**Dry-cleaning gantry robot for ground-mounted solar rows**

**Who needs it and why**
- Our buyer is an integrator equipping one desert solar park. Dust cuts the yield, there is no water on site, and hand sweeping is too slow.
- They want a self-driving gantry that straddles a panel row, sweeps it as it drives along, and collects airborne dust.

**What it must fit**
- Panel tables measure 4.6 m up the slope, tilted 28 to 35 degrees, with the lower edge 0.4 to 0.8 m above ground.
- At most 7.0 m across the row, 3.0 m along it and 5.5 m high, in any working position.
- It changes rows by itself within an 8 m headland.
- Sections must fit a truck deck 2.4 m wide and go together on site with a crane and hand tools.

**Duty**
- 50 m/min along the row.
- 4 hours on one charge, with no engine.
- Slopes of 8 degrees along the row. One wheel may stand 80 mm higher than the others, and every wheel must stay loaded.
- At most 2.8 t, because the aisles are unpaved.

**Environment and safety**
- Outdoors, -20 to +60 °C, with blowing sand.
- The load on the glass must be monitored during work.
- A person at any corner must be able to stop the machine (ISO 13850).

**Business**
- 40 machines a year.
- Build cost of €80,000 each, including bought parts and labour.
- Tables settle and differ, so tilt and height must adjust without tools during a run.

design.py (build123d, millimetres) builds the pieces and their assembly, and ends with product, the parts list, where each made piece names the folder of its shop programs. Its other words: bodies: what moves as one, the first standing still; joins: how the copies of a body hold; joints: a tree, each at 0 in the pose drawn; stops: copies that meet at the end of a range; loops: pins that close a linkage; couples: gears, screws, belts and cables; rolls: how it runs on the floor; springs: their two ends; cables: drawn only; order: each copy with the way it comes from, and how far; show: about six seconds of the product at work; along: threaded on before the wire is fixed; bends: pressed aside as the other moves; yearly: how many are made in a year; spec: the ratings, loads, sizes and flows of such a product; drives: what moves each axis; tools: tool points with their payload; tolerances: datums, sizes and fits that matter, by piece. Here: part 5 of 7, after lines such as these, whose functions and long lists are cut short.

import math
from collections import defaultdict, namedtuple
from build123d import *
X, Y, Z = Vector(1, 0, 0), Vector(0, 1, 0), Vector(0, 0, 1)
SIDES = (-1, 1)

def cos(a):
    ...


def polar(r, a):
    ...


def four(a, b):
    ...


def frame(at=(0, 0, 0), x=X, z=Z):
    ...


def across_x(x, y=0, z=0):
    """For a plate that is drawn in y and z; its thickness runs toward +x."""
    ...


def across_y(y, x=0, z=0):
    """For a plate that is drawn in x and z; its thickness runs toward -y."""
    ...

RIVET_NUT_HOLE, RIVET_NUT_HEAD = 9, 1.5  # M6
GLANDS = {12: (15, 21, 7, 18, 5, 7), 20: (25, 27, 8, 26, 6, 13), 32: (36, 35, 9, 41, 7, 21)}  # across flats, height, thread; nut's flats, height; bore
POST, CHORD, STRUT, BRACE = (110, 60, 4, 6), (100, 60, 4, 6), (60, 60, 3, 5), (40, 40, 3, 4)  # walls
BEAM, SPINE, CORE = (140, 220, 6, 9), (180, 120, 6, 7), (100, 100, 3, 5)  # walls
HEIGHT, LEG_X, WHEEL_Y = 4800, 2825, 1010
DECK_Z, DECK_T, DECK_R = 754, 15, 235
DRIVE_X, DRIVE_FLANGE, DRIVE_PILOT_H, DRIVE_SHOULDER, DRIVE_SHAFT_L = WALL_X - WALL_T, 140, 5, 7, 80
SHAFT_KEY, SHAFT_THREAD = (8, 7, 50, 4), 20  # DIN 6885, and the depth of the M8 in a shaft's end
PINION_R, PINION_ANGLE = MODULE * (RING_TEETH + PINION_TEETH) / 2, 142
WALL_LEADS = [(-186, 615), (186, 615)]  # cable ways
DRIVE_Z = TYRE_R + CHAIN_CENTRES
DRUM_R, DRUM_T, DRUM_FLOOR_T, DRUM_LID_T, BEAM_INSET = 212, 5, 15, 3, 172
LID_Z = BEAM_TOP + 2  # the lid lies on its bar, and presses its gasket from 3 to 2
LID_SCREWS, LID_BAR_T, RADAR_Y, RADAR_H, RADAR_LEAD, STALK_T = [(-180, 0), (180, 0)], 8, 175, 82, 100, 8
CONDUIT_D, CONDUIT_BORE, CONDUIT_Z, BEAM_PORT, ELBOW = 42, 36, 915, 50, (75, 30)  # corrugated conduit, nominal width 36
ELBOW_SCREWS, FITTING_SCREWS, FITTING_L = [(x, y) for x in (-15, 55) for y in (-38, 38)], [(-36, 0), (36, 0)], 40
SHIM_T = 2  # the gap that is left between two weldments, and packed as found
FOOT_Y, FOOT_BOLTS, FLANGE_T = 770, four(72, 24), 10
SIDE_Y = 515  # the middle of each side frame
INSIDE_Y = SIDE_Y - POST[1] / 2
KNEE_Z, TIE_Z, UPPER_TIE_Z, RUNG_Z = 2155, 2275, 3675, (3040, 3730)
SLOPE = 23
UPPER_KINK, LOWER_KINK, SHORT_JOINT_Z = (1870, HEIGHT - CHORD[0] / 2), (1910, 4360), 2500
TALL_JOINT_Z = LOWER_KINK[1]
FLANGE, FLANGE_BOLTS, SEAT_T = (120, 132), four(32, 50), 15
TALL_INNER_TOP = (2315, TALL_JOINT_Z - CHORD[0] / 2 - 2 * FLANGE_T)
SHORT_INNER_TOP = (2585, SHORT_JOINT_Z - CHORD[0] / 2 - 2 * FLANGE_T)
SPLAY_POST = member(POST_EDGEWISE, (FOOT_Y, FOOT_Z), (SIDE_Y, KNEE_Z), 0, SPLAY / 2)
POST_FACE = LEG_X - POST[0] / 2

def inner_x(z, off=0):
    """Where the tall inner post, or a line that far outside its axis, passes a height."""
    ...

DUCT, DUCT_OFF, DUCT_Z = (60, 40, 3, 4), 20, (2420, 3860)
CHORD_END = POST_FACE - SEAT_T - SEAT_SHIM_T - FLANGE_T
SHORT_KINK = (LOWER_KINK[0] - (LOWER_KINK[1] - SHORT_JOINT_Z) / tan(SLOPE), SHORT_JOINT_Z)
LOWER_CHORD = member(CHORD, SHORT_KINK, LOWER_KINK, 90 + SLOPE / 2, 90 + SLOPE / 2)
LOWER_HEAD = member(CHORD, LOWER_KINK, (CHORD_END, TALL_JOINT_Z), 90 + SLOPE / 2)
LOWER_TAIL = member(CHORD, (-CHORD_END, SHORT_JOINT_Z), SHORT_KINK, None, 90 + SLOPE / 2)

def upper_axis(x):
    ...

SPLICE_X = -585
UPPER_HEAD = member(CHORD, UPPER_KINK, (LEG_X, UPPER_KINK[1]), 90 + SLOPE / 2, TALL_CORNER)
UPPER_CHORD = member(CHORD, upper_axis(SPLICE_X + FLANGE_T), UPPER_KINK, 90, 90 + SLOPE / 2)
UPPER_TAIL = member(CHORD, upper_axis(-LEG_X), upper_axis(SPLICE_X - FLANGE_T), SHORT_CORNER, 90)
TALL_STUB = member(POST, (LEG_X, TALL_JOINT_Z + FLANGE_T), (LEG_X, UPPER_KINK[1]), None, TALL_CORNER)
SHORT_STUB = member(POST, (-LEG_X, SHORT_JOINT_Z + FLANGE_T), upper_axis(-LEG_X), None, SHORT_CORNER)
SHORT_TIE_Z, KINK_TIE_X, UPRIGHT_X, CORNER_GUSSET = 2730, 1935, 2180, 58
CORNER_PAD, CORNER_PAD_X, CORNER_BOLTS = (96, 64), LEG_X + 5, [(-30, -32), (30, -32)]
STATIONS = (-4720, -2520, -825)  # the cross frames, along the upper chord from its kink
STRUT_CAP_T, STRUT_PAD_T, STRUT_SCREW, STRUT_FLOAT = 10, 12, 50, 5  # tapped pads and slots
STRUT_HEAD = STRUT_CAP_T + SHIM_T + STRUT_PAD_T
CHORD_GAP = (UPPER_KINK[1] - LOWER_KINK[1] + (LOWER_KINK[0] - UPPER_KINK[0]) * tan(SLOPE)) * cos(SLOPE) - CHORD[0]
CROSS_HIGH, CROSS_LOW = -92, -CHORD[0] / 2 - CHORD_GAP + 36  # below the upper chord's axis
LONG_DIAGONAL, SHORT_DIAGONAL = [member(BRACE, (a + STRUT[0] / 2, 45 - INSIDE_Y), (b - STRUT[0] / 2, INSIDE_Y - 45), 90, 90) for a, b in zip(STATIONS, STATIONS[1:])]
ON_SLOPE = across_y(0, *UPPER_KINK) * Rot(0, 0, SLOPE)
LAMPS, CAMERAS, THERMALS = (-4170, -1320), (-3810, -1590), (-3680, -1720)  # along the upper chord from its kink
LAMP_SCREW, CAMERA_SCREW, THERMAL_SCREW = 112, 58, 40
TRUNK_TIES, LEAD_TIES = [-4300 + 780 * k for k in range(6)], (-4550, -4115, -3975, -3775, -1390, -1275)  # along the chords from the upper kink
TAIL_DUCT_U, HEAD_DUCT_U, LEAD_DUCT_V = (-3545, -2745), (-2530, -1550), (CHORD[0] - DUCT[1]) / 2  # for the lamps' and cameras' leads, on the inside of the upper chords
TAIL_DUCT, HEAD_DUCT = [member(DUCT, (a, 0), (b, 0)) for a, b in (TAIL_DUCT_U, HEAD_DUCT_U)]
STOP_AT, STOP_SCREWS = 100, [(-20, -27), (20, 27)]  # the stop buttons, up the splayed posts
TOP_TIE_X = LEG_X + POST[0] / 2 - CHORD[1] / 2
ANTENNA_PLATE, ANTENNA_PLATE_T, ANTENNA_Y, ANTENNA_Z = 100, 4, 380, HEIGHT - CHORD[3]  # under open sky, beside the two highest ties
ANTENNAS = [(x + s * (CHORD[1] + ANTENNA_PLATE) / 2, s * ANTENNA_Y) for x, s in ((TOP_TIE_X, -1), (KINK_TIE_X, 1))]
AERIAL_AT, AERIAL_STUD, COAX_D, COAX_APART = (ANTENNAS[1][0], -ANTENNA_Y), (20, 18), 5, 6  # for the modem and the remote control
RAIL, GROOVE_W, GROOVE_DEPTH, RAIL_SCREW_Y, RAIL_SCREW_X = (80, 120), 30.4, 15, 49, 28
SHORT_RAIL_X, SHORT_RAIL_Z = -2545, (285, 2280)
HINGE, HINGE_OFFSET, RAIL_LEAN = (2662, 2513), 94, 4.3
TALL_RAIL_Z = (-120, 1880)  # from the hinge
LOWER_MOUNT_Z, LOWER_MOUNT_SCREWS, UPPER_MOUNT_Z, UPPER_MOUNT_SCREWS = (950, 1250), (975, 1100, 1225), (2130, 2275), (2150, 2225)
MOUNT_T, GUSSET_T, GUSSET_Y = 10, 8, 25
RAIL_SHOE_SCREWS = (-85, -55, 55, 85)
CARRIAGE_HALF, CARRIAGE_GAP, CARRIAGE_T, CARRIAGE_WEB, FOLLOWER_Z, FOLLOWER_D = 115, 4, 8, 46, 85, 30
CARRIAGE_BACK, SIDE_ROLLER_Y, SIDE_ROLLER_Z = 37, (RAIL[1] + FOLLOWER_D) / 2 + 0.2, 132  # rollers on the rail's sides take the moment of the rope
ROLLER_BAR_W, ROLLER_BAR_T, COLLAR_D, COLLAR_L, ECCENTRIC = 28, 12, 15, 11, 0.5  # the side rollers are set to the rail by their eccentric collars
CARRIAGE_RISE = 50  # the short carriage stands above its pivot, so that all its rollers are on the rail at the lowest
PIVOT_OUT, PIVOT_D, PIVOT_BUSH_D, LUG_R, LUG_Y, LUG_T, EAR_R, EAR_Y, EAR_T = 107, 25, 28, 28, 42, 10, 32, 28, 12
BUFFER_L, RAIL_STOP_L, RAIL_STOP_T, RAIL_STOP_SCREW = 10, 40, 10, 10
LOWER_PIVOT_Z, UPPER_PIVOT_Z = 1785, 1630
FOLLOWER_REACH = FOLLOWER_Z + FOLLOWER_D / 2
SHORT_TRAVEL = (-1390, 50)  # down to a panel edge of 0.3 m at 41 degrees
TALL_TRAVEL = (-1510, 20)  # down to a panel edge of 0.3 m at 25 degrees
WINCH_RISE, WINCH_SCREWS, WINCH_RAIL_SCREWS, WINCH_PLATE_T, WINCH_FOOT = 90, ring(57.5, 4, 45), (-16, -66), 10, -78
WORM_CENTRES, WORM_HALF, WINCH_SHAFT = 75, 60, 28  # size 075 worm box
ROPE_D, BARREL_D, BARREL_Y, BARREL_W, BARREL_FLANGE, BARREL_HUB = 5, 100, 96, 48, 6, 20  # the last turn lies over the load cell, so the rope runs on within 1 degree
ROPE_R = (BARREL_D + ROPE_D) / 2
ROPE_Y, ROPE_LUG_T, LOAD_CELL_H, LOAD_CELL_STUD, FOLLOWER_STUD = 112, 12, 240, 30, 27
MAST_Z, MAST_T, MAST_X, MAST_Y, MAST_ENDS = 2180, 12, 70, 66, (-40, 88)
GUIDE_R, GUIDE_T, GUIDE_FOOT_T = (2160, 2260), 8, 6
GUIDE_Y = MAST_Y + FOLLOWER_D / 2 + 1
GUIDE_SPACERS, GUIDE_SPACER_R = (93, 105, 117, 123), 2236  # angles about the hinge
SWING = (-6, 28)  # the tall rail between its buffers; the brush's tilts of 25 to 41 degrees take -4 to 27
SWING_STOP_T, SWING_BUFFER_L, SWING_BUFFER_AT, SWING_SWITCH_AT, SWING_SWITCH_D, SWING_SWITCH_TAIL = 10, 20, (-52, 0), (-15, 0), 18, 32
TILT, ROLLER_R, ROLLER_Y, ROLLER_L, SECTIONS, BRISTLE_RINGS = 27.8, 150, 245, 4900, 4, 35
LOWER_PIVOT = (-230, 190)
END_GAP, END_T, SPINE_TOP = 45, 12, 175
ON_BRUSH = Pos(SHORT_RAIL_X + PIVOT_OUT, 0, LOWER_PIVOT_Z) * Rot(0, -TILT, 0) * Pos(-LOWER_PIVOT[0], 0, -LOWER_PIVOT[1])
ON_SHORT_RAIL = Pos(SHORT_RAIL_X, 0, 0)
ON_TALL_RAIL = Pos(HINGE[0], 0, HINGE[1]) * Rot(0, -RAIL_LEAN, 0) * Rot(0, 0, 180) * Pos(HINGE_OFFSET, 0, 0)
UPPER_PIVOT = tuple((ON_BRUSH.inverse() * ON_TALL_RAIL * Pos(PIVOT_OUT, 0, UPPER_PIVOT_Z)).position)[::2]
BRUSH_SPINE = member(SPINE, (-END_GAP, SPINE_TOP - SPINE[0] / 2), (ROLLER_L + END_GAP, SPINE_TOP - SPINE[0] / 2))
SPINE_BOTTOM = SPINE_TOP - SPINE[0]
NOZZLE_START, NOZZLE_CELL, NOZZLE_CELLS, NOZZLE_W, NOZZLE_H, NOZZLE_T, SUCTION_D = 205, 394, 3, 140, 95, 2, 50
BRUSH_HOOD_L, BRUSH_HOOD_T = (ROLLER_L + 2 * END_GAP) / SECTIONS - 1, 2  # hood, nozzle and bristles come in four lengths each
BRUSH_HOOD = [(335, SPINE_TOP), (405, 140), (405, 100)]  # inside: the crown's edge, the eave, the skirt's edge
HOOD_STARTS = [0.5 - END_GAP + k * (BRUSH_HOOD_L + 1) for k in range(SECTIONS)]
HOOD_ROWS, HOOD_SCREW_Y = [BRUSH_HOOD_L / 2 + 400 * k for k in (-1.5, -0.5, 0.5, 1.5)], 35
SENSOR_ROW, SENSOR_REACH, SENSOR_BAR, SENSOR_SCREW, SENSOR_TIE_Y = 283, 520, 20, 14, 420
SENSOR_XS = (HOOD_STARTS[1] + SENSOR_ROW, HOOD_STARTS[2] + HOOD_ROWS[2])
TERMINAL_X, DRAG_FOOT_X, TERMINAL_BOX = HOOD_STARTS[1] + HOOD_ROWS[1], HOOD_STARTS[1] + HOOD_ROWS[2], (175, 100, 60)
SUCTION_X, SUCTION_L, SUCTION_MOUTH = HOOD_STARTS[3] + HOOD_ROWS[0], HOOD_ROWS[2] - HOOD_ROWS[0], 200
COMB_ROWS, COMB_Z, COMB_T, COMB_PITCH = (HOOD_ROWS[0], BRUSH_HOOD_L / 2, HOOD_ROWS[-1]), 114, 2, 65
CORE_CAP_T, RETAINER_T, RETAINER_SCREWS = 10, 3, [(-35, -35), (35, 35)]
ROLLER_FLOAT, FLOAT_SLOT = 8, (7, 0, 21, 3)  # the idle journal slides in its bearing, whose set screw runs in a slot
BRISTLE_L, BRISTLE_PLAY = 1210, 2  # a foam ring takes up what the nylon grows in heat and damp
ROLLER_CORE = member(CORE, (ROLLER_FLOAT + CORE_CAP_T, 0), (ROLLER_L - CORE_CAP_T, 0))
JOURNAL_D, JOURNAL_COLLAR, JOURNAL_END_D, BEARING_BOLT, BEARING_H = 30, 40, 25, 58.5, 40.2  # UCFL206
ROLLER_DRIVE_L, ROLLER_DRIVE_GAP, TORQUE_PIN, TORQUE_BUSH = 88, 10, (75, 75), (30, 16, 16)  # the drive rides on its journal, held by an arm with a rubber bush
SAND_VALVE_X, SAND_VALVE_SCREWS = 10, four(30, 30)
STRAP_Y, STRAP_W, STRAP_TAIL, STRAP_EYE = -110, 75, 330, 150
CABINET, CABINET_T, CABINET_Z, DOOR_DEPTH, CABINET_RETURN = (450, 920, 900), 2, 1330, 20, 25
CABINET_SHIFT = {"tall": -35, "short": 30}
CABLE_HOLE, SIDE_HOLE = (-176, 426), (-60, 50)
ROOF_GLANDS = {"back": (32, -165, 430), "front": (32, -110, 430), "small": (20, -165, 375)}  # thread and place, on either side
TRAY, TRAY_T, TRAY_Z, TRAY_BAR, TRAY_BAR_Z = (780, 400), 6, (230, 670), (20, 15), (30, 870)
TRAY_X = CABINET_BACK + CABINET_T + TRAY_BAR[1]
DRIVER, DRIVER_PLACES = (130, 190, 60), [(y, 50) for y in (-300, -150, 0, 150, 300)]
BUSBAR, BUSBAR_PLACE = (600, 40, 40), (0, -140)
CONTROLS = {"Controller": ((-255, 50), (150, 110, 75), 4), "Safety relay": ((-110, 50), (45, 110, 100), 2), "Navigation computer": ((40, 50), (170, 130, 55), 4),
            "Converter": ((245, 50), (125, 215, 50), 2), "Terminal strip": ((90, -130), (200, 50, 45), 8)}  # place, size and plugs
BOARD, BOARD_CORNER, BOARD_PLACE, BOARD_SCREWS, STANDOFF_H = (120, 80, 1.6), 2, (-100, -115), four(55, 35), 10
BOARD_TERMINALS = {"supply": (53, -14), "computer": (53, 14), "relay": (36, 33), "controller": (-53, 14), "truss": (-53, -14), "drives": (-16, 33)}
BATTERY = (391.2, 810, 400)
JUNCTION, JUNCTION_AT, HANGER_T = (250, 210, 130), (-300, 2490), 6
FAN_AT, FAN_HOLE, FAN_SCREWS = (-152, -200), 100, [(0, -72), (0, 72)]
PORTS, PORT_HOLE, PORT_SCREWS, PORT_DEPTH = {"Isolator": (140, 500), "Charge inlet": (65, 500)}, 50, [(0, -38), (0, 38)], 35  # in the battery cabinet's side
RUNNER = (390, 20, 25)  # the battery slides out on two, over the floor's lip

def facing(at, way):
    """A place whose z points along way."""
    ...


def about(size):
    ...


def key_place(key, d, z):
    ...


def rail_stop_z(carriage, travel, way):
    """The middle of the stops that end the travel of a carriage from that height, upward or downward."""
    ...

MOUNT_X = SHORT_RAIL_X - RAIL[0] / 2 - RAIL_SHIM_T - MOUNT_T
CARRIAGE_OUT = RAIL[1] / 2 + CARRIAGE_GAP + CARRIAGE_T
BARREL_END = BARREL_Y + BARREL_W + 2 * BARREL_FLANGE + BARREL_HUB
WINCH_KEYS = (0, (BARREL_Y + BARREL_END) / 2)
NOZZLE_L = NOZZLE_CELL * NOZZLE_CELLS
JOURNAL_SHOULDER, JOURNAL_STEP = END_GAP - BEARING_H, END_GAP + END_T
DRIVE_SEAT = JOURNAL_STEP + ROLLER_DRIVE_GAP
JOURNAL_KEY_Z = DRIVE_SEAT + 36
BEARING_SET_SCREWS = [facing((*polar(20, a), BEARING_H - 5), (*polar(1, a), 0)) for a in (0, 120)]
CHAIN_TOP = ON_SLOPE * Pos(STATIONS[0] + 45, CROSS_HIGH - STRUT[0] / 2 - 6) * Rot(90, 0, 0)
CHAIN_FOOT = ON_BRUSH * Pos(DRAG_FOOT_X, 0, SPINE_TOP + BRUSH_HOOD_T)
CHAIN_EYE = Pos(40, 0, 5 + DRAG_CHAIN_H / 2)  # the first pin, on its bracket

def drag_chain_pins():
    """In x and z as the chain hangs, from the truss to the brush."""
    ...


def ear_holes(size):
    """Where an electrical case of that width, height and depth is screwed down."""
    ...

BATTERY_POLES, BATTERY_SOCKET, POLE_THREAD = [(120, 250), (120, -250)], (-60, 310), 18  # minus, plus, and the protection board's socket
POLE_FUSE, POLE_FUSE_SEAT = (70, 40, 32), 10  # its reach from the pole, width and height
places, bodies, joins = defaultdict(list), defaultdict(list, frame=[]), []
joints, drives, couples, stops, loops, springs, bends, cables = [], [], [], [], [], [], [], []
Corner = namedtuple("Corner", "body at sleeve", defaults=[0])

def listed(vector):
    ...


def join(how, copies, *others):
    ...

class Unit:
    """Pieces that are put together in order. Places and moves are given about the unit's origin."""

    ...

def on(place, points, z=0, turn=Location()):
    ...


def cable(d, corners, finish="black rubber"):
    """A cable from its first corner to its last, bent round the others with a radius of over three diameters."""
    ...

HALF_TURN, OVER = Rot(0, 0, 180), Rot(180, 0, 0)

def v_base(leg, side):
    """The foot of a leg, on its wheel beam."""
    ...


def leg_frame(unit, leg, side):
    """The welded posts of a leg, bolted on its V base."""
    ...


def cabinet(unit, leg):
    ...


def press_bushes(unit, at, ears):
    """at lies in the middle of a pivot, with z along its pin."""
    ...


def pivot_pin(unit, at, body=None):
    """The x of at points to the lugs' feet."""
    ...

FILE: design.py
def lift(leg):
    """A rail with its carriage and winch. The winch's drum lies toward +y on both legs."""
    tall = leg == "tall"
    unit = Unit(f"{leg} lift", ON_TALL_RAIL if tall else ON_SHORT_RAIL, "tall rail" if tall else "frame")
    ends, pivot, travel, out, back = (TALL_RAIL_Z, UPPER_PIVOT_Z, TALL_TRAVEL, -1, ROPE_R) if tall else (SHORT_RAIL_Z, LOWER_PIVOT_Z, SHORT_TRAVEL, 1, 0)
    unit.put(f"{leg.title()} rail", Location())

    rise = 0 if tall else CARRIAGE_RISE
    middle = pivot + rise
    car = unit.part("carriage", Pos(0, 0, middle), f"{leg} carriage")
    channel = car.put("Carriage", frame((CARRIAGE_WEB + CARRIAGE_T, 0, 0), -Y, -X))
    car.put("Carriage lug", [frame((PIVOT_OUT, y, -rise), Z, Y) for y in (-LUG_Y - LUG_T, LUG_Y)], X * 30, weld=channel)
    lug_top = ROPE_LUG_T - CARRIAGE_HALF if tall else CARRIAGE_HALF - rise
    car.put("Rope lug", Pos(0, 0, lug_top) * OVER if tall else Pos(0, 0, lug_top - ROPE_LUG_T), Y * out * 30, weld=channel)
    car.put("Side roller bar", [across_x(-CARRIAGE_BACK - ROLLER_BAR_T, s * SIDE_ROLLER_Y, ECCENTRIC) * turn for s, turn in zip(SIDES, (HALF_TURN, Location()))], -X * 30, weld=channel)
    rollers = car.screw("Track roller", [facing((0, s * (CARRIAGE_OUT - CARRIAGE_T), z), -Y * s) for s in SIDES for z in about(2 * FOLLOWER_Z)], 40)
    car.screw("Roller nut", [facing((0, s * CARRIAGE_OUT, z), Y * s) for s in SIDES for z in about(2 * FOLLOWER_Z)], 20)
    car.screw("Side roller", on(across_x(-CARRIAGE_BACK), four(SIDE_ROLLER_Y, SIDE_ROLLER_Z)), 40)
    car.screw("Roller nut", on(across_x(-CARRIAGE_BACK), four(SIDE_ROLLER_Y, SIDE_ROLLER_Z), -ROLLER_BAR_T, OVER), 20)
    rope_at = (ROPE_R - back, out * ROPE_Y)
    car.put("Load cell", Pos(*rope_at, lug_top), Z * 40)
    car.screw("Lock nut M12", [Pos(*rope_at, lug_top - ROPE_LUG_T) * OVER], 20)
    unit.take(car, Z * (ends[1] - middle + 170))
    in_tracks = lambda z: [frame((0, s * (RAIL[1] / 2 - GROOVE_DEPTH), z), X, Y * s) for s in SIDES]
    for way, at, roller in zip(SIDES, travel, rollers):
        seats = in_tracks(rail_stop_z(middle, travel, way))
        backing = unit.screw("Rail stop", seats, 25)
        unit.screw("Button screw M6x16", [screw for seat in seats for screw in on(seat, [(0, y) for y in about(2 * RAIL_STOP_SCREW)], RAIL_STOP_T)], 30)
        buffers = unit.screw("Rail buffer", in_tracks(middle + at + way * (FOLLOWER_REACH + BUFFER_L / 2)), 25)
        joins.extend([buffer, back, "glue"] for buffer, back in zip(buffers, backing))
        stops.append({"joint": f"{leg} lift", "at": at, "between": [roller, buffers[0]]})

    if tall:
        shoe = unit.part("shoe")
        plate = shoe.put("Rail shoe", across_x(-RAIL[0] / 2 - MOUNT_T))
        ears = shoe.put("Rail ear", [frame((-HINGE_OFFSET, y, 0), -Z, Y) for y in (-EAR_Y - EAR_T, EAR_Y)], -X * 30, weld=plate)
        press_bushes(shoe, frame((-HINGE_OFFSET, 0, 0), X, Y), ears)
        unit.take(shoe, -X * 40)
        unit.screw("Cap screw M8x25", [facing((-RAIL[0] / 2 - MOUNT_T, s * RAIL_SCREW_Y, z), -X) for s in SIDES for z in RAIL_SHOE_SCREWS], 110)

    winch = unit.part("winch", Pos(0, 0, ends[1]))
    drum_body, axis = f"{leg} drum", frame((-back, 0, WINCH_RISE), X, Y * out)
    plate = winch.put(f"{leg.title()} winch plate", across_y(out * RAIL[1] / 2 + WINCH_PLATE_T * (not tall)))
    if tall:
        head = Pos(0, 0, MAST_Z - ends[1])
        winch.put("Mast head", head, Z * 30, weld=plate)
        winch.screw("Track roller", on(head, [(MAST_X, s * MAST_Y) for s in SIDES], MAST_T), 40)
        winch.screw("Roller nut", on(head, [(MAST_X, s * MAST_Y) for s in SIDES], 0, OVER), 20)
    box_at = frame((-back, 0, WINCH_RISE), Z if tall else X, -Y)
    gear = winch.step([winch.copy("Worm box", box_at), winch.copy("Worm box output", axis, drum_body), winch.copy("Lift servo", box_at * facing((-112, WORM_CENTRES, 0), -X))], -Y * out * 160)
    winch.screw("Cap screw M8x25", on(axis, WINCH_SCREWS, WORM_HALF + WINCH_PLATE_T), 40)
    shaft = winch.part("shaft", axis, drum_body)
    shaft.put("Winch shaft", Location())
    shaft.put("Shaft key", [key_place(SHAFT_KEY, WINCH_SHAFT, z) for z in WINCH_KEYS], X * 20)
    drum = shaft.put("Rope drum", Location(), Z * 100)
    shaft.put("Shaft washer", Pos(0, 0, BARREL_END), Z * 20)
    shaft.screw("Thread lock screw M8x20", [Pos(0, 0, BARREL_END + 3)], 30)
    join("linked", shaft.lay("wound", "Wound rope", Location()), *drum)
    winch.take(shaft, Y * out * 160)
    tail = axis * Pos(0, 0, -WORM_HALF) * OVER
    winch.put("Shaft washer", tail, -Y * out * 30, body=drum_body)
    winch.screw("Thread lock screw M8x20", [tail * Pos(0, 0, 3)], 40, drum_body)
    unit.take(winch, Z * 160)
    unit.screw("Cap screw M8x25", [facing((s * RAIL_SCREW_X, out * (RAIL[1] / 2 + WINCH_PLATE_T), ends[1] + z), Y * out) for s in SIDES for z in WINCH_RAIL_SCREWS], 18)

    joints.append({"name": f"{leg} lift", "type": "slide", "on": unit.body, "moves": car.body, "at": unit.point(0, 0, pivot), "axis": unit.way(Z), "range": list(travel), **({"after": {"short lift": SHORT_TRAVEL[0]}} if tall else {})})
    unit.hinge(drum_body, unit.body, drum_body, (-back, 0, ends[1] + WINCH_RISE), -Y)
    couples.append({"follows": drum_body, "drive": f"{leg} lift", "ratio": math.degrees(1 / ROPE_R), "cable": True})  # it is the drum that winds the rope in, and the carriage sinks by its weight
    drives.append({"joint": f"{leg} lift", "by": gear[:2], "rated": 3650, "peak": 6000, "speed": 80, "brake": True})  # 4 N m through a worm of 60%; the short rope pulls 2.3 kN in work, and 3.6 with both lifts on their lower stops
    cable(ROPE_D, unit.via((*rope_at, middle + lug_top + LOAD_CELL_H), body=car.body) + unit.via((*rope_at, ends[1] + WINCH_RISE), body=drum_body), "zinc steel")
    lifts[leg] = unit
    return unit


def swing_stop(way):
    """The face of the stop at that end of the rail's swing: x across the rail, z toward the mast head."""
    swung = Pos(HINGE[0], 0, HINGE[1]) * Rot(0, -SWING[way > 0], 0) * Pos(-HINGE[0], 0, -HINGE[1]) * ON_TALL_RAIL
    return swung * frame((MAST_ENDS[way > 0] + way * SWING_BUFFER_L, 0, MAST_Z + MAST_T / 2), Y, -X * way)


def truss():
    unit = Unit("truss", Location(), "frame")
    along = Plane(ON_SLOPE).x_dir
    up, foot = Plane(ON_SLOPE).y_dir, -CHORD[0] / 2 - CHORD_GAP
    crossing = lambda u, v: ON_SLOPE * frame((u, v, -INSIDE_Y), Z, X)

    # The main frame: lower chords, struts and cross bracing
    struts, caps, lower = [], [], {}
    for s in SIDES:
        y = s * SIDE_Y
        side = unit.part(f"side {SIDES.index(s) + 1}")
        chord = lower[s] = side.put("Lower chord", across_y(y) * LOWER_CHORD.place)
        for piece, m, way, top, inner in (("Lower chord head", LOWER_HEAD, X, TALL_JOINT_Z, TALL_INNER_TOP), ("Lower chord tail", LOWER_TAIL, -X, SHORT_JOINT_Z, SHORT_INNER_TOP)):
            end = side.put(piece, across_y(y) * m.place, way * 60, weld=chord)
            side.put("Joint flange", frame((way.X * CHORD_END, y, top), Z, way), way * 30, weld=end)
            side.put("Joint flange", Pos(way.X * inner[0], y, inner[1] + FLANGE_T), -Z * 30, weld=end)
            if way == X:
                upright = side.put("Truss upright", across_y(y, UPRIGHT_X, LOWER_KINK[1] + CHORD[0] / 2) * Rot(0, 0, 90), Z * 30, weld=end)
                caps.append(Pos(UPRIGHT_X, y, HEIGHT - CHORD[0] - STRUT_HEAD))
                side.put("Strut cap", caps[-1], Z * 30, weld=upright)
        struts.append(side.put("Truss strut", [ON_SLOPE * Pos(u, foot, -y) * Rot(0, 0, 90) for u in STATIONS], up * 30, weld=chord))
        for u, strut in zip(STATIONS, struts[-1]):
            caps.append(ON_SLOPE * frame((u, -CHORD[0] / 2 - STRUT_HEAD, -y), X, Y))
            side.put("Strut cap", caps[-1], up * 30, weld=[strut])
        unit.take(side, *[Y * 60] * (s > 0))
        if s < 0:
            cross = unit.put("Cross tube", [crossing(u, CROSS_HIGH) for u in STATIONS], Y * 60)
            low = unit.put("Low cross tube", crossing(STATIONS[2], CROSS_LOW), Y * 60)
            unit.put("Cross tube sleeve", on(crossing(STATIONS[2], CROSS_LOW), [(INSIDE_Y + y, 0) for y in about(2 * STRUT_SCREW)], -STRUT[1] / 2), along * 70, weld=low)
    for side_struts in struts:
        joins.extend([tube, strut, "weld"] for tube, strut in zip(cross + low, side_struts + side_struts[2:]))
    for k, (piece, m) in enumerate((("Long diagonal", LONG_DIAGONAL), ("Short diagonal", SHORT_DIAGONAL))):
        unit.put(piece, ON_SLOPE * frame((0, CROSS_HIGH, 0), X, Y) * m.place, up * 100, weld=cross[k:k + 2])
    unit.put("Chain hanger", CHAIN_TOP * Pos(-45, 0, -6), -up * 60, weld=cross[:1])

    # The reinforcing frame, in two lengths that are spliced
    splice = upper_axis(SPLICE_X)[1]
    head, tail, sloping = unit.part("head frame"), unit.part("tail frame"), {}
    top_x, top_z = TOP_TIE_X, HEIGHT - CHORD[0] / 2
    for end, way, joint_z, tie_z, members in ((head, X, TALL_JOINT_Z, top_z, (("Tall stub", TALL_STUB), ("Upper chord head", UPPER_HEAD), ("Upper chord", UPPER_CHORD))),
                                              (tail, -X, SHORT_JOINT_Z, SHORT_TIE_Z, (("Short stub", SHORT_STUB), ("Upper chord tail", UPPER_TAIL)))):
        tie, chords, fittings = end.put("Top tie", across_x(way.X * top_x, -INSIDE_Y, tie_z)), [], []
        for s in SIDES:
            run = [tie]
            for piece, m in members:
                run.append(end.put(piece, across_y(s * SIDE_Y) * m.place, Y * s * 80, weld=run[-1]))
            end.put("Joint flange", Pos(way.X * (POST_FACE + FLANGE[0] / 2), s * SIDE_Y, joint_z), -Z * 30, weld=run[1])
            end.put("Chord seat", frame((way.X * POST_FACE, s * SIDE_Y, joint_z), Z, -way), -Z * 130, weld=run[1])
            end.put("Joint flange", frame((SPLICE_X, s * SIDE_Y, splice), Z, way), -way * 30, weld=run[-1])
            corner = frame((way.X * CORNER_PAD_X, s * INSIDE_Y, tie_z - CHORD[0] / 2), X * s, -Y * s)
            pad = end.put("Corner pad", corner, -Z * 10, -Y * s * 40, weld=run[1])
            end.put("Corner gusset", corner * frame((3, 0, SEAT_T), Z, -X), way * 80, weld=tie + pad)
            piece, m = ("Head duct", HEAD_DUCT) if end is head else ("Tail duct", TAIL_DUCT)
            duct_at = ON_SLOPE * frame((0, LEAD_DUCT_V, s * (DUCT[0] / 2 - INSIDE_Y)), X, Y) * m.place
            fittings.append((corner, end.put(piece, duct_at, up * 60, weld=run[-1]), [duct_at * facing((0, 0, 0), -X), duct_at * facing((m.length, 0, 0), X)]))
            for cap in caps:
                if cap.position.Y * s > 0 and (cap.position.X - SPLICE_X) * way.X > 0:
                    end.put("Strut pad", cap * Pos(0, 0, STRUT_CAP_T + SHIM_T), Plane(cap).z_dir * -30, weld=run[2 if cap.position.X > UPPER_KINK[0] else -1])
            chords += run[2]
            sloping[s, end is head] = run[-1]
        if end is head:
            kink = end.put("Top tie", across_x(KINK_TIE_X, -INSIDE_Y, top_z), Z * 130, weld=chords)
            guides = end.put("Arch guide", [across_y(y, *HINGE) for y in (-GUIDE_Y, GUIDE_Y + GUIDE_T)], -Z * 300, weld=tie + kink)
            for angle in GUIDE_SPACERS:
                at = across_y(0, *HINGE) * Rot(0, 0, angle) * frame((GUIDE_SPACER_R, 0, 0), Z, X)
                end.put("Guide spacer", at, Plane(at).z_dir * -100, weld=guides)
            guide_foot = ON_SLOPE * frame((STATIONS[2] + STRUT[0] / 2, CROSS_LOW, 0), -Z, X)
            end.put("Guide foot", guide_foot, -along * 30, weld=guides)
            for at in (swing_stop(-1) * Pos(0, 0, -SWING_STOP_T), swing_stop(1) * OVER):
                end.put("Swing stop", at, Plane(at).y_dir * 100, weld=guides)
            for (x, y), beside in zip(ANTENNAS, (tie, kink)):
                end.put("Antenna plate", Pos(x, y, ANTENNA_Z - ANTENNA_PLATE_T), Z * 30, weld=beside)
            end.put("Aerial plate", Pos(*AERIAL_AT, ANTENNA_Z - ANTENNA_PLATE_T), Z * 30, weld=kink)
            for s, angle in zip(SIDES, SWING):
                buffer = end.screw("Swing buffer", on(swing_stop(s), [SWING_BUFFER_AT]), 20)
                end.put("Swing switch", on(swing_stop(s), [SWING_SWITCH_AT]), Plane(swing_stop(s)).z_dir * -28, Plane(swing_stop(s)).y_dir * -s * 150)
                stops.append({"joint": "rail swing", "at": angle, "between": ["Mast head-1", *buffer]})
            end.put("Antenna", on(Location(), ANTENNAS, ANTENNA_Z), Z * 40)
            end.screw("Lock nut M12", on(Location(), ANTENNAS, ANTENNA_Z - ANTENNA_PLATE_T, OVER), 30)
            end.put("Radio aerial", Pos(*AERIAL_AT, ANTENNA_Z), Z * 40)
            end.screw("Gland nut M20", [Pos(*AERIAL_AT, ANTENNA_Z - ANTENNA_PLATE_T) * OVER], 30)
        else:
            hanger = across_x(-top_x - HANGER_T / 2, *JUNCTION_AT)
            end.put("Box hanger", hanger, -Z * 30, weld=tie)
            end.put("Junction box", hanger * Pos(0, 0, HANGER_T), X * 40)
            end.screw("Cap screw M5x8", on(hanger, ear_holes(JUNCTION), HANGER_T + 2), 150)
        for corner, duct, mouths in fittings:
            join("press", end.screw("Duct bush", mouths, 20), *duct)
            for piece, lift in (("Seat washer", 0), ("Bolt M12x16", 2.5)):
                end.fasten(piece, on(corner, CORNER_BOLTS, SEAT_T + lift), 20, X * 80)
    unit.take(head, (along + Z) * 400)
    unit.take(tail, -X * 400 + Z * 80)
    pair = [(s * STRUT_SCREW, 0) for s in SIDES]
    for cap in caps:
        down, aside = -Plane(cap).z_dir, Y * math.copysign(100, cap.position.Y)
        unit.put("Strut shim", cap * Pos(0, 0, STRUT_CAP_T), aside)
        unit.put("Strut washer", on(cap, pair, 0, OVER), down * 10, aside)
        unit.put("Thread lock bolt M10x25", on(cap, pair, -2, OVER), down * 27, aside)
    unit.screw("Bolt M8x80", on(guide_foot, pair, GUIDE_FOOT_T), 100)
    unit.screw("Lock nut M8", on(guide_foot, pair, -STRUT[1], OVER), 30)
    for s in SIDES:
        unit.bolt(frame((SPLICE_X + FLANGE_T, s * SIDE_Y, splice), Z, X), FLANGE_BOLTS, Y * 60)
        for way, z in ((X, TALL_JOINT_Z), (-X, SHORT_JOINT_Z)):
            unit.put("Seat shim", frame((way.X * (CHORD_END + FLANGE_T), s * SIDE_Y, z), Z, way), Y * s * 150)
            for piece, lift in (("Seat washer", 0), ("Thread lock bolt M12x30", 2.5)):
                unit.screw(piece, on(frame((way.X * CHORD_END, s * SIDE_Y, z), Z, -way), FLANGE_BOLTS, lift), 32)

    # Lamps and cameras on the outside of both upper chords
    for s, turn in zip(SIDES, (Location(), Rot(0, 180, 0))):
        for pieces, rows, half in ((("Flood lamp", "Flood lamp lens"), LAMPS, LAMP_SCREW), (("Inspection camera", "Camera lens"), CAMERAS, CAMERA_SCREW), (("Thermal camera",), THERMALS, THERMAL_SCREW)):
            for u in rows:
                at = ON_SLOPE * Pos(u, 0, -s * (SIDE_Y + CHORD[1] / 2)) * turn
                screws = [(-half, 0), (half, 0)]
                join("crimp", unit.screw("Rivet nut", on(at, screws), 30), *sloping[s, at.position.X > SPLICE_X])  # set with a pulling tool
                unit.step([unit.copy(piece, at * Pos(0, 0, RIVET_NUT_HEAD)) for piece in pieces], Y * s * 60)
                unit.screw("Cap screw M6x25", on(at, screws, RIVET_NUT_HEAD + 4), 130)
    for s in SIDES:
        for u in LEAD_TIES:
            at = ON_SLOPE * frame((u, 0, -s * SIDE_Y), Y, -X * s)
            join("tie", unit.lay("tied", "Lead tie", at), *sloping[s, at.position.X > SPLICE_X])
    join("tie", unit.lay("tied", "Trunk tie", [ON_SLOPE * frame((u, foot - CHORD[0] / 2, SIDE_Y), Y, -X) for u in TRUNK_TIES]), *lower[-1])
    join("tie", unit.lay("tied", "Lashing strap", ON_SLOPE * Pos(STATIONS[2], CROSS_LOW, -STRAP_Y)), *low)
    join("tie", unit.lay("tied", "Cross strap", ON_SLOPE * frame((STATIONS[2] + STRUT[0], foot - CHORD[0] / 2, 0), -Z, X)), *lower[-1], *lower[1])
    return unit

def brush_roller(unit, s):
    name = "rear roller" if s < 0 else "front roller"
    roller = unit.part(name, Pos(0, s * ROLLER_Y, 0), name)
    ends = [facing((0, 0, 0), -X), facing((ROLLER_L, 0, 0), X)]
    faces = [ends[0] * Pos(0, 0, -ROLLER_FLOAT), ends[1]]
    core = roller.put("Roller core", ROLLER_CORE.place)
    for face, journal in zip(faces, ("Idle journal", "Driven journal")):  # the caps are welded on with both journals lying in line in V-blocks
        way, stub = Plane(face).z_dir, roller.part(journal.lower())
        cap = stub.put("Core cap", face * Pos(0, 0, -CORE_CAP_T))
        stub.put(journal, face, way * 40, weld=cap)
        roller.take(stub, way * 30)
        join("weld", cap, *core)
    for k in range(SECTIONS):
        roller.put("Bristle section", across_x(ROLLER_FLOAT + k * BRISTLE_L), X * (ROLLER_L - k * BRISTLE_L + 200))
    roller.put("Expansion ring", across_x(ROLLER_FLOAT + SECTIONS * BRISTLE_L), X * 250)
    for end, face, screw, count in zip(ends, faces, ("Set screw M6x8", "Set screw M6x6"), (1, 2)):
        way, seat = Plane(end).z_dir, end * Pos(0, 0, END_GAP) * OVER
        roller.put("Brush retainer", face, way * 170)
        roller.screw("Thread lock screw M6x12", on(face, RETAINER_SCREWS, RETAINER_T), 170)
        roller.step([roller.copy("Roller bearing housing", seat, unit.body), roller.copy("Roller bearing ring", seat)], way * 170)
        roller.screw(screw, [seat * at * Pos(0, 0, 1) for at in BEARING_SET_SCREWS[:count]], 150)
    roller.put("Shaft key", ends[1] * key_place(SHAFT_KEY, JOURNAL_END_D, JOURNAL_KEY_Z), Y * 160)
    unit.take(roller, -Z * 260)
    ends = [Pos(0, s * ROLLER_Y, 0) * end for end in ends]
    for end in ends:
        bolts = [(-BEARING_BOLT, 0), (BEARING_BOLT, 0)]
        unit.screw("Thread lock bolt M14x40", on(end, bolts, JOURNAL_STEP), 60)
        unit.put("Nut M14", on(end, bolts, END_GAP - 14, OVER), -Plane(end).z_dir * 14.3, -Z * 200)
    drive_at = ends[1] * Pos(0, 0, DRIVE_SEAT)
    eye = drive_at * Pos(*TORQUE_PIN)
    motor = [unit.copy("Roller gearmotor", drive_at), unit.copy("Roller gearmotor output", drive_at, name)]
    unit.step([*motor, unit.copy("Torque bush", eye), unit.copy("Torque bush sleeve", eye * Pos(0, 0, -ROLLER_DRIVE_GAP))], X * 200)
    unit.screw("Cap screw M8x40", [eye * Pos(0, 0, TORQUE_BUSH[2] + 2)], 120)
    unit.put("Shaft washer", drive_at * Pos(0, 0, ROLLER_DRIVE_L), X * 60, body=name)
    unit.screw("Thread lock screw M8x20", [drive_at * Pos(0, 0, ROLLER_DRIVE_L + 3)], 60, name)
    unit.hinge(name, unit.body, name, (0, s * ROLLER_Y, 0), X)
    drives.append({"joint": name, "by": motor, "rated": 30, "peak": 80, "speed": 1200, "brake": False})


def brush():
    unit = Unit("brush unit", ON_BRUSH, "brush")
    spine, eyes = unit.put("Brush spine", across_y(0) * BRUSH_SPINE.place), []
    for way, x, piece, turn, reach, pivot in ((-X, -END_GAP - END_T, "Lower brush ear", HALF_TURN, END_GAP, LOWER_PIVOT), (X, ROLLER_L + END_GAP, "Upper brush ear", Location(), ROLLER_L + END_GAP, UPPER_PIVOT)):
        plate = unit.put("Brush end plate", across_x(x), way * 30, weld=spine)
        ears = unit.put(piece, [turn * across_y(y, reach + END_T) for y in (-EAR_Y, EAR_Y + EAR_T)], way * 30, weld=plate)
        eyes.append((frame((pivot[0], 0, pivot[1]), X, Y * way.X), ears))
    under = Pos(NOZZLE_START, 0, SPINE_BOTTOM) * OVER
    nozzles = [unit.put("Suction nozzle", under * Pos(k * NOZZLE_L, 0, 0), -Z * 30, weld=spine)[0] for k in range(SECTIONS)]
    cells = SECTIONS * NOZZLE_CELLS
    ribs = unit.put("Nozzle rib", [under * across_x(k * NOZZLE_CELL - NOZZLE_T * (0 if k == 0 else 1 if k == cells else 0.5)) for k in range(cells + 1)], -Z * 90)
    for k, nozzle in enumerate(nozzles):
        join("weld", ribs[k * NOZZLE_CELLS:(k + 1) * NOZZLE_CELLS + 1], nozzle)
    for eye in eyes:
        press_bushes(unit, *eye)

    top, pair, skirt = SPINE_TOP + BRUSH_HOOD_T, [(0, s * HOOD_SCREW_Y) for s in SIDES], BRUSH_HOOD[2][0]
    for k, start in enumerate(HOOD_STARTS, 1):
        hood = unit.part(f"hood {k}", Pos(start, 0, 0))
        hood.put("Suction hood" if k == SECTIONS else "Brush hood", Pos(0, 0, SPINE_TOP))
        hood.put("Dust comb", [across_y(y, 0, COMB_Z) for y in (COMB_T - skirt, skirt)], -Z * 60)
        hood.screw("Comb rivet", [facing((x, s * (skirt + BRUSH_HOOD_T), COMB_Z), Y * s) for s in SIDES for x in COMB_ROWS], 30)
        unit.take(hood, Z * 140)
    shared = (*SENSOR_XS, TERMINAL_X, DRAG_FOOT_X, SUCTION_X, SUCTION_X + SUCTION_L)
    unit.screw("Button screw M6x12", [at for start in HOOD_STARTS for row in HOOD_ROWS if start + row not in shared for at in on(Pos(start + row, 0, top), pair)], 30)
    for x in SENSOR_XS:
        arm_at = Pos(x, 0, top + SENSOR_BAR)
        arm = unit.put("Sensor arm", arm_at, Z * 30)
        unit.screw("Cap screw M6x30", on(arm_at, pair), 90)
        tips = [arm_at * frame((0, s * (SENSOR_REACH - SENSOR_SCREW), 0), Y * s) for s in SIDES]
        unit.put("Range sensor", tips, Z * 40)
        unit.screw("Button screw M6x16", [tip * Pos(0, 0, 4) for tip in tips], 90)
        join("tie", unit.lay("tied", "Sensor tie", [arm_at * across_y(s * SENSOR_TIE_Y) for s in SIDES]), *arm)
    suction, terminals = Pos(SUCTION_X, 0, top), Pos(TERMINAL_X, 0, top)
    join("glue", unit.put("Suction gasket", Pos(SUCTION_X + SUCTION_MOUTH, 0, SPINE_TOP), Z * 20), *spine)
    unit.step([unit.copy(piece, suction) for piece in ("Dust filter", "Blower")], Z * 60)
    unit.put("Terminal box", terminals, Z * 60)
    drain = Pos(SAND_VALVE_X, 0, SPINE_BOTTOM) * OVER
    unit.step([unit.copy(piece, drain) for piece in ("Sand valve flange", "Sand valve")], -Z * 80)
    unit.screw("Button screw M6x12", on(drain, SAND_VALVE_SCREWS, 4), 90)
    unit.screw("Button screw M6x16", [screw for at in (terminals, suction, suction * Pos(SUCTION_L, 0, 0)) for screw in on(at, pair, 4)], 200)
    for s in SIDES:
        brush_roller(unit, s)
    return unit


def drag_chain(unit):
    """Its first and last links are fast in their brackets. Gives each link's body and middle."""
    pins = [(across_y(0) * Pos(pin)).position for pin in drag_chain_pins()]
    owners = ["frame", *[f"chain link {k}" for k in range(1, len(pins) - 2)], "brush"]
    for end, body in ((CHAIN_TOP, "frame"), (CHAIN_FOOT, "brush")):
        unit.put("Drag chain bracket", end, Plane(end).z_dir * 20, Y * 100, body=body)
        unit.screw("Button screw M6x16", on(end, [(0, s * HOOD_SCREW_Y) for s in SIDES], 4), 30, body)
    for body, a, b in zip(owners, pins, pins[1:]):
        unit.lay("opened", "Drag chain link", frame(a, b - a, -Y), body)  # it comes with its links snapped together
    for parent, body, pin in zip(owners, owners[1:-1], pins[1:]):
        unit.hinge(body, parent, body, pin, Y, range=[-40, 40], limp=True)  # a link bends as far one way as the other
    loops.append({"between": owners[-2:], "at": listed(pins[-2]), "axis": listed(Y)})
    return [Corner(body, (a + b) / 2) for body, a, b in zip(owners, pins, pins[1:])]


modules, beams, cabinets, lifts, wheels = {}, {}, {}, {}, []
robot = Unit("robot", Location(), "frame")
for leg, side in (("tall", Location()), ("short", HALF_TURN)):
    standing = v_base(leg, side)
    leg_frame(standing, leg, side)
    standing.take(lift(leg), -X * 800)
    in_leg = standing.origin.inverse()
    if leg == "tall":
        pivot_pin(standing, in_leg * frame((HINGE[0], 0, HINGE[1]), X, Y))
    else:
        rows = LOWER_MOUNT_SCREWS + UPPER_MOUNT_SCREWS
        standing.put("Rail shim", [in_leg * across_x(MOUNT_X + MOUNT_T, 0, z) for z in rows], Y * 150)
        for piece, back in (("Large washer", 0), ("Cap screw M8x30", 2)):
            standing.screw(piece, [in_leg * facing((MOUNT_X - back, s * RAIL_SCREW_Y, z), -X) for s in SIDES for z in rows], 35)
    cabinet(standing, leg)
    if leg == "tall":
        robot.take(standing)
        robot.take(truss(), Z * 400)
    else:
        robot.take(standing, -Z * 200, -X * 800)
for s in SIDES:
    for way, z, inner in ((1, TALL_JOINT_Z, TALL_INNER_TOP), (-1, SHORT_JOINT_Z, SHORT_INNER_TOP)):
        robot.bolt(Pos(way * (POST_FACE + FLANGE[0] / 2), s * SIDE_Y, z + FLANGE_T), FLANGE_BOLTS, *((Y * 60,) if way > 0 else (X * 100, 60)))
        robot.bolt(Pos(way * inner[0], s * SIDE_Y, inner[1] + 2 * FLANGE_T), FLANGE_BOLTS, Y * 60)
brush_unit = brush()
robot.take(brush_unit, -Z * 1200, -Y * 1800)
lower_pin, upper_pin = [frame((ON_BRUSH * Pos(x, 0, z)).position, -Plane(rail).x_dir, Y) for (x, z), rail in ((LOWER_PIVOT, ON_SHORT_RAIL), (UPPER_PIVOT, ON_TALL_RAIL))]
pivot_pin(robot, lower_pin, "short carriage")
pivot_pin(robot, upper_pin, "tall carriage")
chain_way = drag_chain(robot)

# Rail and brush follow the two lifts. The controller moves these together, and keeps the rail's swing off its switches and buffers:
# so the tall lift has its whole travel only while the short one is down.
robot.hinge("rail swing", "frame", "tall rail", (HINGE[0], 0, HINGE[1]), -Y, range=list(SWING))
robot.hinge("brush pivot", "short carriage", "brush", lower_pin.position, -Y, range=[-5, 14])
loops.append({"between": ["brush", "tall carriage"], "at": listed(upper_pin.position), "axis": listed(Y)})



SLEEVED = "#e0521c plastic"
CORE_D, FEEDBACK_D, STEER_CABLE_D, LIFT_CABLE_D = 6, 8, 12, 15  # one core of 10 mm2; screened brake and encoder pairs; hybrid servo cables of 1.5 and 4 mm2
STOP_CONDUIT_D = 16


def plug(tray_z, at, size, count, k):
    """A plug of a case on a tray, in the cabinet."""
    return Vector(TRAY_X + TRAY_T + size[2] + 12, at[0] + (k - (count - 1) / 2) * size[0] / count, tray_z + at[1] + 12 - size[1] / 2)


def driver_plug(leg, driver, k):
    return plug(TRAY_Z[leg == "short"], DRIVER_PLACES[driver], DRIVER, 4, k)


def bus_plug(leg, k):
    return plug(TRAY_Z[leg == "short"], BUSBAR_PLACE, BUSBAR, 12, k)


def control_plug(name, k):
    return plug(TRAY_Z[1], *CONTROLS[name], k)


def aerial_socket(name):
    at, size, _ = CONTROLS[name]
    return plug(TRAY_Z[1], at, size, 1, 0) + Z * (size[1] - 24)


def board_terminal(name):
    x, y = BOARD_TERMINALS[name]
    return Vector(TRAY_X + TRAY_T + STANDOFF_H + BOARD[2] + 10, BOARD_PLACE[0] + x, TRAY_Z[1] + BOARD_PLACE[1] + y)


def out_of(at, x):
    """A plug and the corner in front of it, in that layer of the cabinet."""
    return [at, (x, at.Y, at.Z)]


def jumper(leg, d, a, b, x, finish="black rubber"):
    cable(d, cabinets[leg].via(*out_of(a, x), *reversed(out_of(b, x))), finish)


def through_roof(leg, side, at, x, gland, aside=0):
    """From a plug up through a gland of the roof."""
    d, hx, hy = ROOF_GLANDS[gland]
    hx += aside
    return cabinets[leg].via(*out_of(at, x), (x, side * hy, max(at.Z + 60, CABINET[2] * 0.6)), (hx, side * hy, CABINET[2] - 70), (hx, side * hy, CABINET[2] + 2.5 * d))


def to_module(leg, s, lane, a, b, x):
    """From a wheel module's driver down the conduit and into the beam, as far as x. In the conduit the cable lies a along the beam and b across it."""
    at = driver_plug(leg, SIDES.index(s), 2) + Y * (3 * lane - 9)
    layer, level, hx, hy = 40 + 45 * s + 12 * lane, at.Z - 115 + 1.5 * a, CABLE_HOLE[0] + b, CABLE_HOLE[1] + a
    inside = cabinets[leg].via(*out_of(at, layer), (layer, at.Y, level), (layer, hy, level), (hx, hy, level))
    return inside + conduit(leg, a, b) + beams[leg].via((b - BEAM[1] / 2 - ELBOW[1], b, CONDUIT_Z - a), (x, b, CONDUIT_Z - a))


def conduit(leg, a=0, b=0):
    """The loop from the cabinet's floor over the rocker to the beam."""
    x, y, side = CABLE_HOLE[0] + CABINET_SHIFT[leg] + b, CABLE_HOLE[1] + a, b - BEAM[1] / 2 - ELBOW[1]
    return beams[leg].via((x, y, CABINET_Z - FITTING_L), (x, y, CABINET_Z - 110), body="frame", sleeve=CONDUIT_D) + beams[leg].via((side, y, CONDUIT_Z + 110), (side, y - 100, CONDUIT_Z - a), (side, ELBOW[0], CONDUIT_Z - a), sleeve=CONDUIT_D)


for leg, box in cabinets.items():
    beam = beams[leg]
    for k in range(3 if leg == "tall" else 4):
        jumper(leg, 14, bus_plug(leg, 1 + 2 * k), driver_plug(leg, k, 0), -82)
        if k:
            jumper(leg, 4, driver_plug(leg, k - 1, 3), driver_plug(leg, k, 1), -62)

    source = control_plug("Terminal strip", 7) if leg == "tall" else driver_plug(leg, 0, 1)
    cable(4, box.via((*FAN_AT, CABINET[2] - 24), (*FAN_AT, CABINET[2] - 50), (-60, FAN_AT[1], CABINET[2] - 50), *reversed(out_of(source, -60))))
    # The leads of each wheel module run unbroken from their plugs on it to their plugs on its driver; the divisible conduit, which they fill to 56%, is closed round them
    cable(CONDUIT_D, conduit(leg), SLEEVED)
    for s in SIDES:
        module = modules[f"{leg} {'rear' if beam.point(0, s, 0)[1] < 0 else 'front'}"]
        to_ring = lambda lane, a, b, x: to_module(leg, s, lane, a * s, b * s, x) + beam.via((x, s * WHEEL_Y, CONDUIT_Z - a * s))
        plugs = DRIVE_X + 200
        for k, (a, b) in enumerate(((-5.9, 12.9), (0, 14.7), (5.9, 12.9))):
            x, z = 7 * k - 10, DRIVE_Z + 4 + 7 * k
            cable(CORE_D, to_ring(k, a, b, x) + module.via((x, 80, 800), (x, 80, z), (plugs, 80, z)))
        cable(FEEDBACK_D, to_ring(3, 0, 4.1, -20) + module.via((-20, 80, 800), (-20, 80, DRIVE_Z - 15), (plugs, 80, DRIVE_Z - 15)))
        cable(STEER_CABLE_D, to_ring(4, 11.7, 0, 25) + module.via((-20, -82, 800), (-20, -82, 680), (-70, *WALL_LEADS[0]), (-186, *WALL_LEADS[0]), (-186, WALL_LEADS[0][0], DECK_Z - 215)))
        cable(5, to_ring(5, 11.5, 9.3, -30) + module.via((-36, 82, 800), (-36, 82, 680), (-70, *WALL_LEADS[1]), (-160, *WALL_LEADS[1]), (*polar(PINION_R, PINION_ANGLE), 650), (*polar(PINION_R, PINION_ANGLE), DECK_Z - 64)))
        radar_z = LID_Z + DRUM_LID_T + RADAR_H + 16
        cable(5, to_module(leg, s, 6, -11.5 * s, 9.3 * s, 45) + beam.via((45, s * (WHEEL_Y + 50), CONDUIT_Z + 11.5 * s), (0, s * (WHEEL_Y + RADAR_LEAD), CONDUIT_Z + 25), (0, s * (WHEEL_Y + RADAR_LEAD), radar_z - 35),
                                                                 (0, s * (WHEEL_Y + RADAR_LEAD + 35), radar_z), (0, s * (WHEEL_Y + RADAR_Y + STALK_T), radar_z)))
        # The stop buttons
        source = control_plug("Safety relay", s > 0) - Z * 4 if leg == "tall" else driver_plug(leg, 4, 0) + Y * 6 * s
        button, below = [(Rot(0, 0, 90 - 90 * s) * across_x(0) * SPLAY_POST.place * Pos(STOP_AT - down, -POST[1] / 2 - 14)).position for down in (34, 90)]
        x, z = SIDE_HOLE
        loop = box.via((x, s * (CABINET[1] / 2 + GLANDS[12][1]), z), (x, s * 560, z), sleeve=STOP_CONDUIT_D) + beam.via((-120, s * 730, 1425), below - X * 120, below, button, body="frame", sleeve=STOP_CONDUIT_D)
        cable(5, box.via(*out_of(source, -25), (-25, s * 415, 480), (x, s * 415, 400), (x, s * 415, z)) + loop)
        cable(STOP_CONDUIT_D, loop, SLEEVED)

# The battery, and the controls
minus, plus = bus_plug("short", 9), driver_plug("short", 4, 2)
poles, wall, (x, z) = CABINET_T + RUNNER[2] + BATTERY[2], PORT_DEPTH - CABINET[1] / 2, PORTS["Isolator"]
cable(18, cabinets["short"].via((*BATTERY_POLES[0], poles), (*BATTERY_POLES[0], poles + 63), (-10, minus.Y, poles + 63), (-90, minus.Y, minus.Z), minus))
fused = Vector(BATTERY_POLES[1][0], BATTERY_POLES[1][1] - POLE_FUSE[0], poles + POLE_FUSE[2] / 2)
cable(18, cabinets["short"].via(fused, fused - Y * 26, (x, wall + 26, z - 10), (x, wall, z - 10)), "red rubber")
cable(8, cabinets["short"].via((*BATTERY_SOCKET, poles), (*BATTERY_SOCKET, poles + 120), *reversed(out_of(driver_plug("short", 4, 0) - Z * 4, -85))))
cable(18, cabinets["short"].via((x, wall, z + 10), (x, wall + 60, z + 10), (x + 25, -220, plus.Z), (x + 25, plus.Y, plus.Z), plus), "red rubber")
x, z = PORTS["Charge inlet"]
cable(16, cabinets["short"].via((x, wall, z), (x, wall + 50, z), (-15, -300, 580), (-15, 150, 580), *reversed(out_of(driver_plug("short", 4, 1), -15))))
jumper("short", 18, driver_plug("short", 4, 3), bus_plug("short", 10), -66, "red rubber")
jumper("short", 4, driver_plug("short", 3, 3) + Vector(0, 7, 5), driver_plug("short", 4, 0) + Z * 5, -105)
jumper("tall", 8, bus_plug("tall", 10), control_plug("Converter", 0), -50, "red rubber")
jumper("tall", 6, control_plug("Converter", 1), board_terminal("supply"), 5, "red rubber")
jumper("tall", 5, board_terminal("controller"), control_plug("Controller", 3), -95)
jumper("tall", 5, board_terminal("computer"), control_plug("Navigation computer", 0), -110)
jumper("tall", 4, board_terminal("relay"), control_plug("Safety relay", 0) + Z * 5 + Y * 4, -70)
jumper("tall", 4, control_plug("Controller", 2), control_plug("Navigation computer", 1), -10)
for k, (d, source, x) in enumerate(((6, board_terminal("truss"), -38), (4, control_plug("Safety relay", 1) + Z * 5, -48), (4, control_plug("Controller", 1), 20), (5, control_plug("Navigation computer", 2), -92), (4, driver_plug("tall", 0, 1), -58), (6, board_terminal("drives"), -28))):
    jumper("tall", d, source, control_plug("Terminal strip", k), x)


# Over the truss: power to the tall cabinet, 24 V and signals to the junction box

def down_chord(y, up):
    """Along the inside of the near lower chord, that far off its face and above its axis."""
    return robot.via(*[(x, y - INSIDE_Y, z + up) for x, z in (LOWER_KINK, SHORT_KINK)])


def over_truss(y, up):
    return robot.via(*[(inner_x(z, DUCT_OFF + up), y - INSIDE_Y, z) for z in (2385, 4150)], (2100, y - INSIDE_Y, LOWER_KINK[1] + up)) + down_chord(y, up)


def junction(y, z):
    face = JUNCTION[2] + HANGER_T / 2 - LEG_X - POST[0] / 2 + CHORD[1] / 2
    return robot.via((face + 60, JUNCTION_AT[0] + y, JUNCTION_AT[1] + z), (face, JUNCTION_AT[0] + y, JUNCTION_AT[1] + z))


roof_x, roof_y = cabinets["short"].point(*ROOF_GLANDS["back"][1:], 0)[0], ROOF_GLANDS["back"][2]
for gland, up, aside in (("back", -8, 0), ("front", 8, 20)):
    ends = [through_roof(leg, side, bus_plug(leg, k) + Y * up, x + 2 * aside, gland) for leg, side, k, x in (("tall", -1, 0, -20), ("short", 1, 11, -40))]
    cable(14, ends[0] + over_truss(13, up) + robot.via((roof_x - aside, -roof_y - aside, SHORT_KINK[1] + up)) + ends[1][::-1], SLEEVED)
cable(12, through_roof("tall", -1, control_plug("Terminal strip", 6), 130, "small") + over_truss(27, 0) + junction(-40, 10), SLEEVED)
cable(8, through_roof("short", 1, driver_plug("short", 3, 3) - Y * 4, 65, "small") + junction(-75, -80), SLEEVED)

# The aerial's leads, down the upright and the duct, and along the leg's tie
for name, aside in zip(("Controller", "Navigation computer"), about(COAX_APART)):
    x, y, down, tie = AERIAL_AT[0] + aside, AERIAL_AT[1], UPRIGHT_X + 16 + aside, (POST_FACE - COAX_D, TIE_Z + 10 + aside)
    way = robot.via((tie[0], 300, tie[1]), (tie[0], -340, tie[1]), (inner_x(2320, DUCT_OFF + 15 + aside), 37 - INSIDE_Y, 2320)) + over_truss(27, 15 + aside)[:2]
    way += robot.via((down, 27 - INSIDE_Y, 4290), (down, 4 - INSIDE_Y, 4430), (down, 4 - INSIDE_Y, 4630), (x, y, ANTENNA_Z - 70), (x, y, ANTENNA_Z - AERIAL_STUD[1]))
    cable(COAX_D, through_roof("tall", 1, aerial_socket(name), 40 + 2 * aside, "small", aside) + way, SLEEVED)

# The antennas, and the switches at the ends of the rail's swing
for k, (x, y) in enumerate(ANTENNAS):
    tie_x, z, down = x + (47 if y < 0 else -47), ANTENNA_Z - 60 - 12 * k, UPRIGHT_X - 8 * k
    cable(5, robot.via((x, y, ANTENNA_Z - 18), (x, y, z), *[(tie_x, y - 60, z)] * k, (tie_x if k else x - 40, 4 - INSIDE_Y, z), (down, 4 - INSIDE_Y, z), (down, 4 - INSIDE_Y, LOWER_KINK[1] + 22 + 7 * k))
          + down_chord(4, 22 + 7 * k) + junction(-90, 30 + 15 * k), SLEEVED)
for k, s in enumerate(SIDES):
    tail = [(swing_stop(s) * Pos(SWING_SWITCH_AT[0], -s * rise, -SWING_SWITCH_TAIL - back)).position for back, rise in ((0, 0), (25, 0), (25, 62))]
    arch = [(across_y(3 - GUIDE_Y, *HINGE) * Pos(*polar(GUIDE_R[1] - 8, a))).position for a in range(92, 129, 6) if s < 0]
    across = [(ON_SLOPE * Pos(STATIONS[2] + u, v, y)).position for u, v, y in ((15 - 7 * k, CROSS_LOW + 100, 60), (15 - 7 * k, CROSS_LOW + 34, 200), (15 - 7 * k, CROSS_LOW + 34, INSIDE_Y - 30), (-60, CROSS_LOW + 38, INSIDE_Y - 4),
                                                                                (-130, -CHORD[0] - CHORD_GAP - (22 + 7 * k) * cos(SLOPE), INSIDE_Y - 4))]
    cable(5, robot.via(*tail, *arch, *across) + down_chord(4, -22 - 7 * k)[1:] + junction(-90, -30 - 15 * k), SLEEVED)

# Every lamp and camera has its own lead from the junction box, along the top of its upper chord, and through the ducts to the upper group
DEVICES = sorted((u, half, way) for row, half, ways in ((LAMPS, 99, (1, 1)), (CAMERAS, 46, (-1, 1)), (THERMALS, 26, (1, -1))) for u, way in zip(row, ways))  # place, half length, the end with the plug
for s in SIDES:
    lying, ducted, mouths = CHORD[0] / 2 + 3.2, 12 - CHORD[1] / 2 - DUCT[0], (TAIL_DUCT_U[0], HEAD_DUCT_U[1])
    for k, (u, half, way) in enumerate(DEVICES):
        lane, turn, out = 17.5 - 7 * k, u + way * (half + 35), CHORD[1] / 2 + 42
        run = [(-4950, -100, lane - 65), (-4880, 80, lane - 65), (-4800, 75, lane), (-4720, lying, lane)]
        if u > mouths[0]:
            level, bight = LEAD_DUCT_V + 10.5 + lane, mouths[1] + 85 - lane
            run += [(mouths[0] - 190, lying, lane), (mouths[0] - 110, lying + 3, ducted + 20), (mouths[0] - 40, level, ducted), (bight, level, ducted), (bight, lying + 22, ducted + 25), (bight, lying + 8, lane)]
        if turn > run[-1][0]:
            run += [(run[-1][0] + 45, lying, lane), (turn - 60, lying, lane)]
        run += [(turn, lying + 8, lane), (turn, lying + 8, out), (turn, 10, out), (u + way * half, 10, out)]
        cable(6, junction(s * (65 - 10 * k), 85)[::-1] + robot.via(*[(ON_SLOPE * Pos(a, b, -s * (SIDE_Y + c))).position for a, b, c in run]), SLEEVED)

# The lifts
servo_x, servo_z = SHORT_RAIL_X - 240, SHORT_RAIL_Z[1] + WINCH_RISE + WORM_CENTRES
cable(LIFT_CABLE_D, through_roof("short", -1, driver_plug("short", 2, 2) - Y * 5, 110, "front") + robot.via((servo_x, 200, servo_z), (servo_x, 54, servo_z)), SLEEVED)
servo_x, servo_z = -ROPE_R - WORM_CENTRES, TALL_RAIL_Z[1] + WINCH_RISE - 240
cable(LIFT_CABLE_D, through_roof("tall", 1, driver_plug("tall", 2, 2), 175, "front") + robot.via((2700, 260, 2380), (2720, 130, 2480))
      + lifts["tall"].via((-HINGE_OFFSET, -120, 120), (-HINGE_OFFSET + 10, -20, 260), (-52, -20, 400), (-52, -20, 1350), (servo_x, 110, 1530), (servo_x, 110, servo_z), (servo_x, 54, servo_z)))

# Through the drag chain to the brush, and from its terminal box to motors and sensors
top, eye = SPINE_TOP + BRUSH_HOOD_T, CHAIN_EYE.position
for d, source, x, gland, y in ((20, driver_plug("short", 3, 2), 160, "back", -8), (11, driver_plug("short", 2, 2) + Y * 8, 135, "small", 12)):  # rollers and sensors, blower
    way = robot.via((roof_x - 2 * y - 16, roof_y - y, 2480), (CHAIN_TOP * Pos(-260, 0, eye.Z + 10)).position, (CHAIN_TOP * CHAIN_EYE).position) + chain_way
    way += brush_unit.via((DRAG_FOOT_X + eye.X, 0, top + eye.Z), (TERMINAL_X + TERMINAL_BOX[0], 0, top + eye.Z))
    cable(d, through_roof("short", -1, source, x, gland) + [Corner(body, at + Y * y) for body, at, _ in way])
side_of_box = lambda s, x, y, z: [(TERMINAL_X + x, s * TERMINAL_BOX[1] / 2, top + z), (TERMINAL_X + x, s * y, top + z)]
for s in SIDES:
    cable(12, brush_unit.via(*side_of_box(s, 100, ROLLER_Y + 20, 28), (ROLLER_L + DRIVE_SEAT + 6, s * (ROLLER_Y + 20), top + 28)))
    for arm, x in zip(SENSOR_XS, (30, 125)):
        cable(5, brush_unit.via(*side_of_box(s, x, 130, 45), (arm, s * 130, top + 45), *[(arm, s * y, top + SENSOR_BAR + 2.5) for y in (220, SENSOR_TIE_Y + 30)],
                                (arm, s * (SENSOR_REACH - 25), top + 45), (arm, s * (SENSOR_REACH + 3), top + 45)))
blower_x = SUCTION_X + 610
cable(8, brush_unit.via(*side_of_box(-1, 155, 90, 28), (blower_x, -90, top + 28), (blower_x, -45, top + 28)))
cable(4, brush_unit.via(*side_of_box(1, 60, ROPE_Y, 28), (-100, ROPE_Y, top + 28)) + lifts["short"].via((ROPE_R + 120, ROPE_Y, LOWER_PIVOT_Z + 275), (ROPE_R + 32, ROPE_Y, LOWER_PIVOT_Z + 265), body="short carriage"))
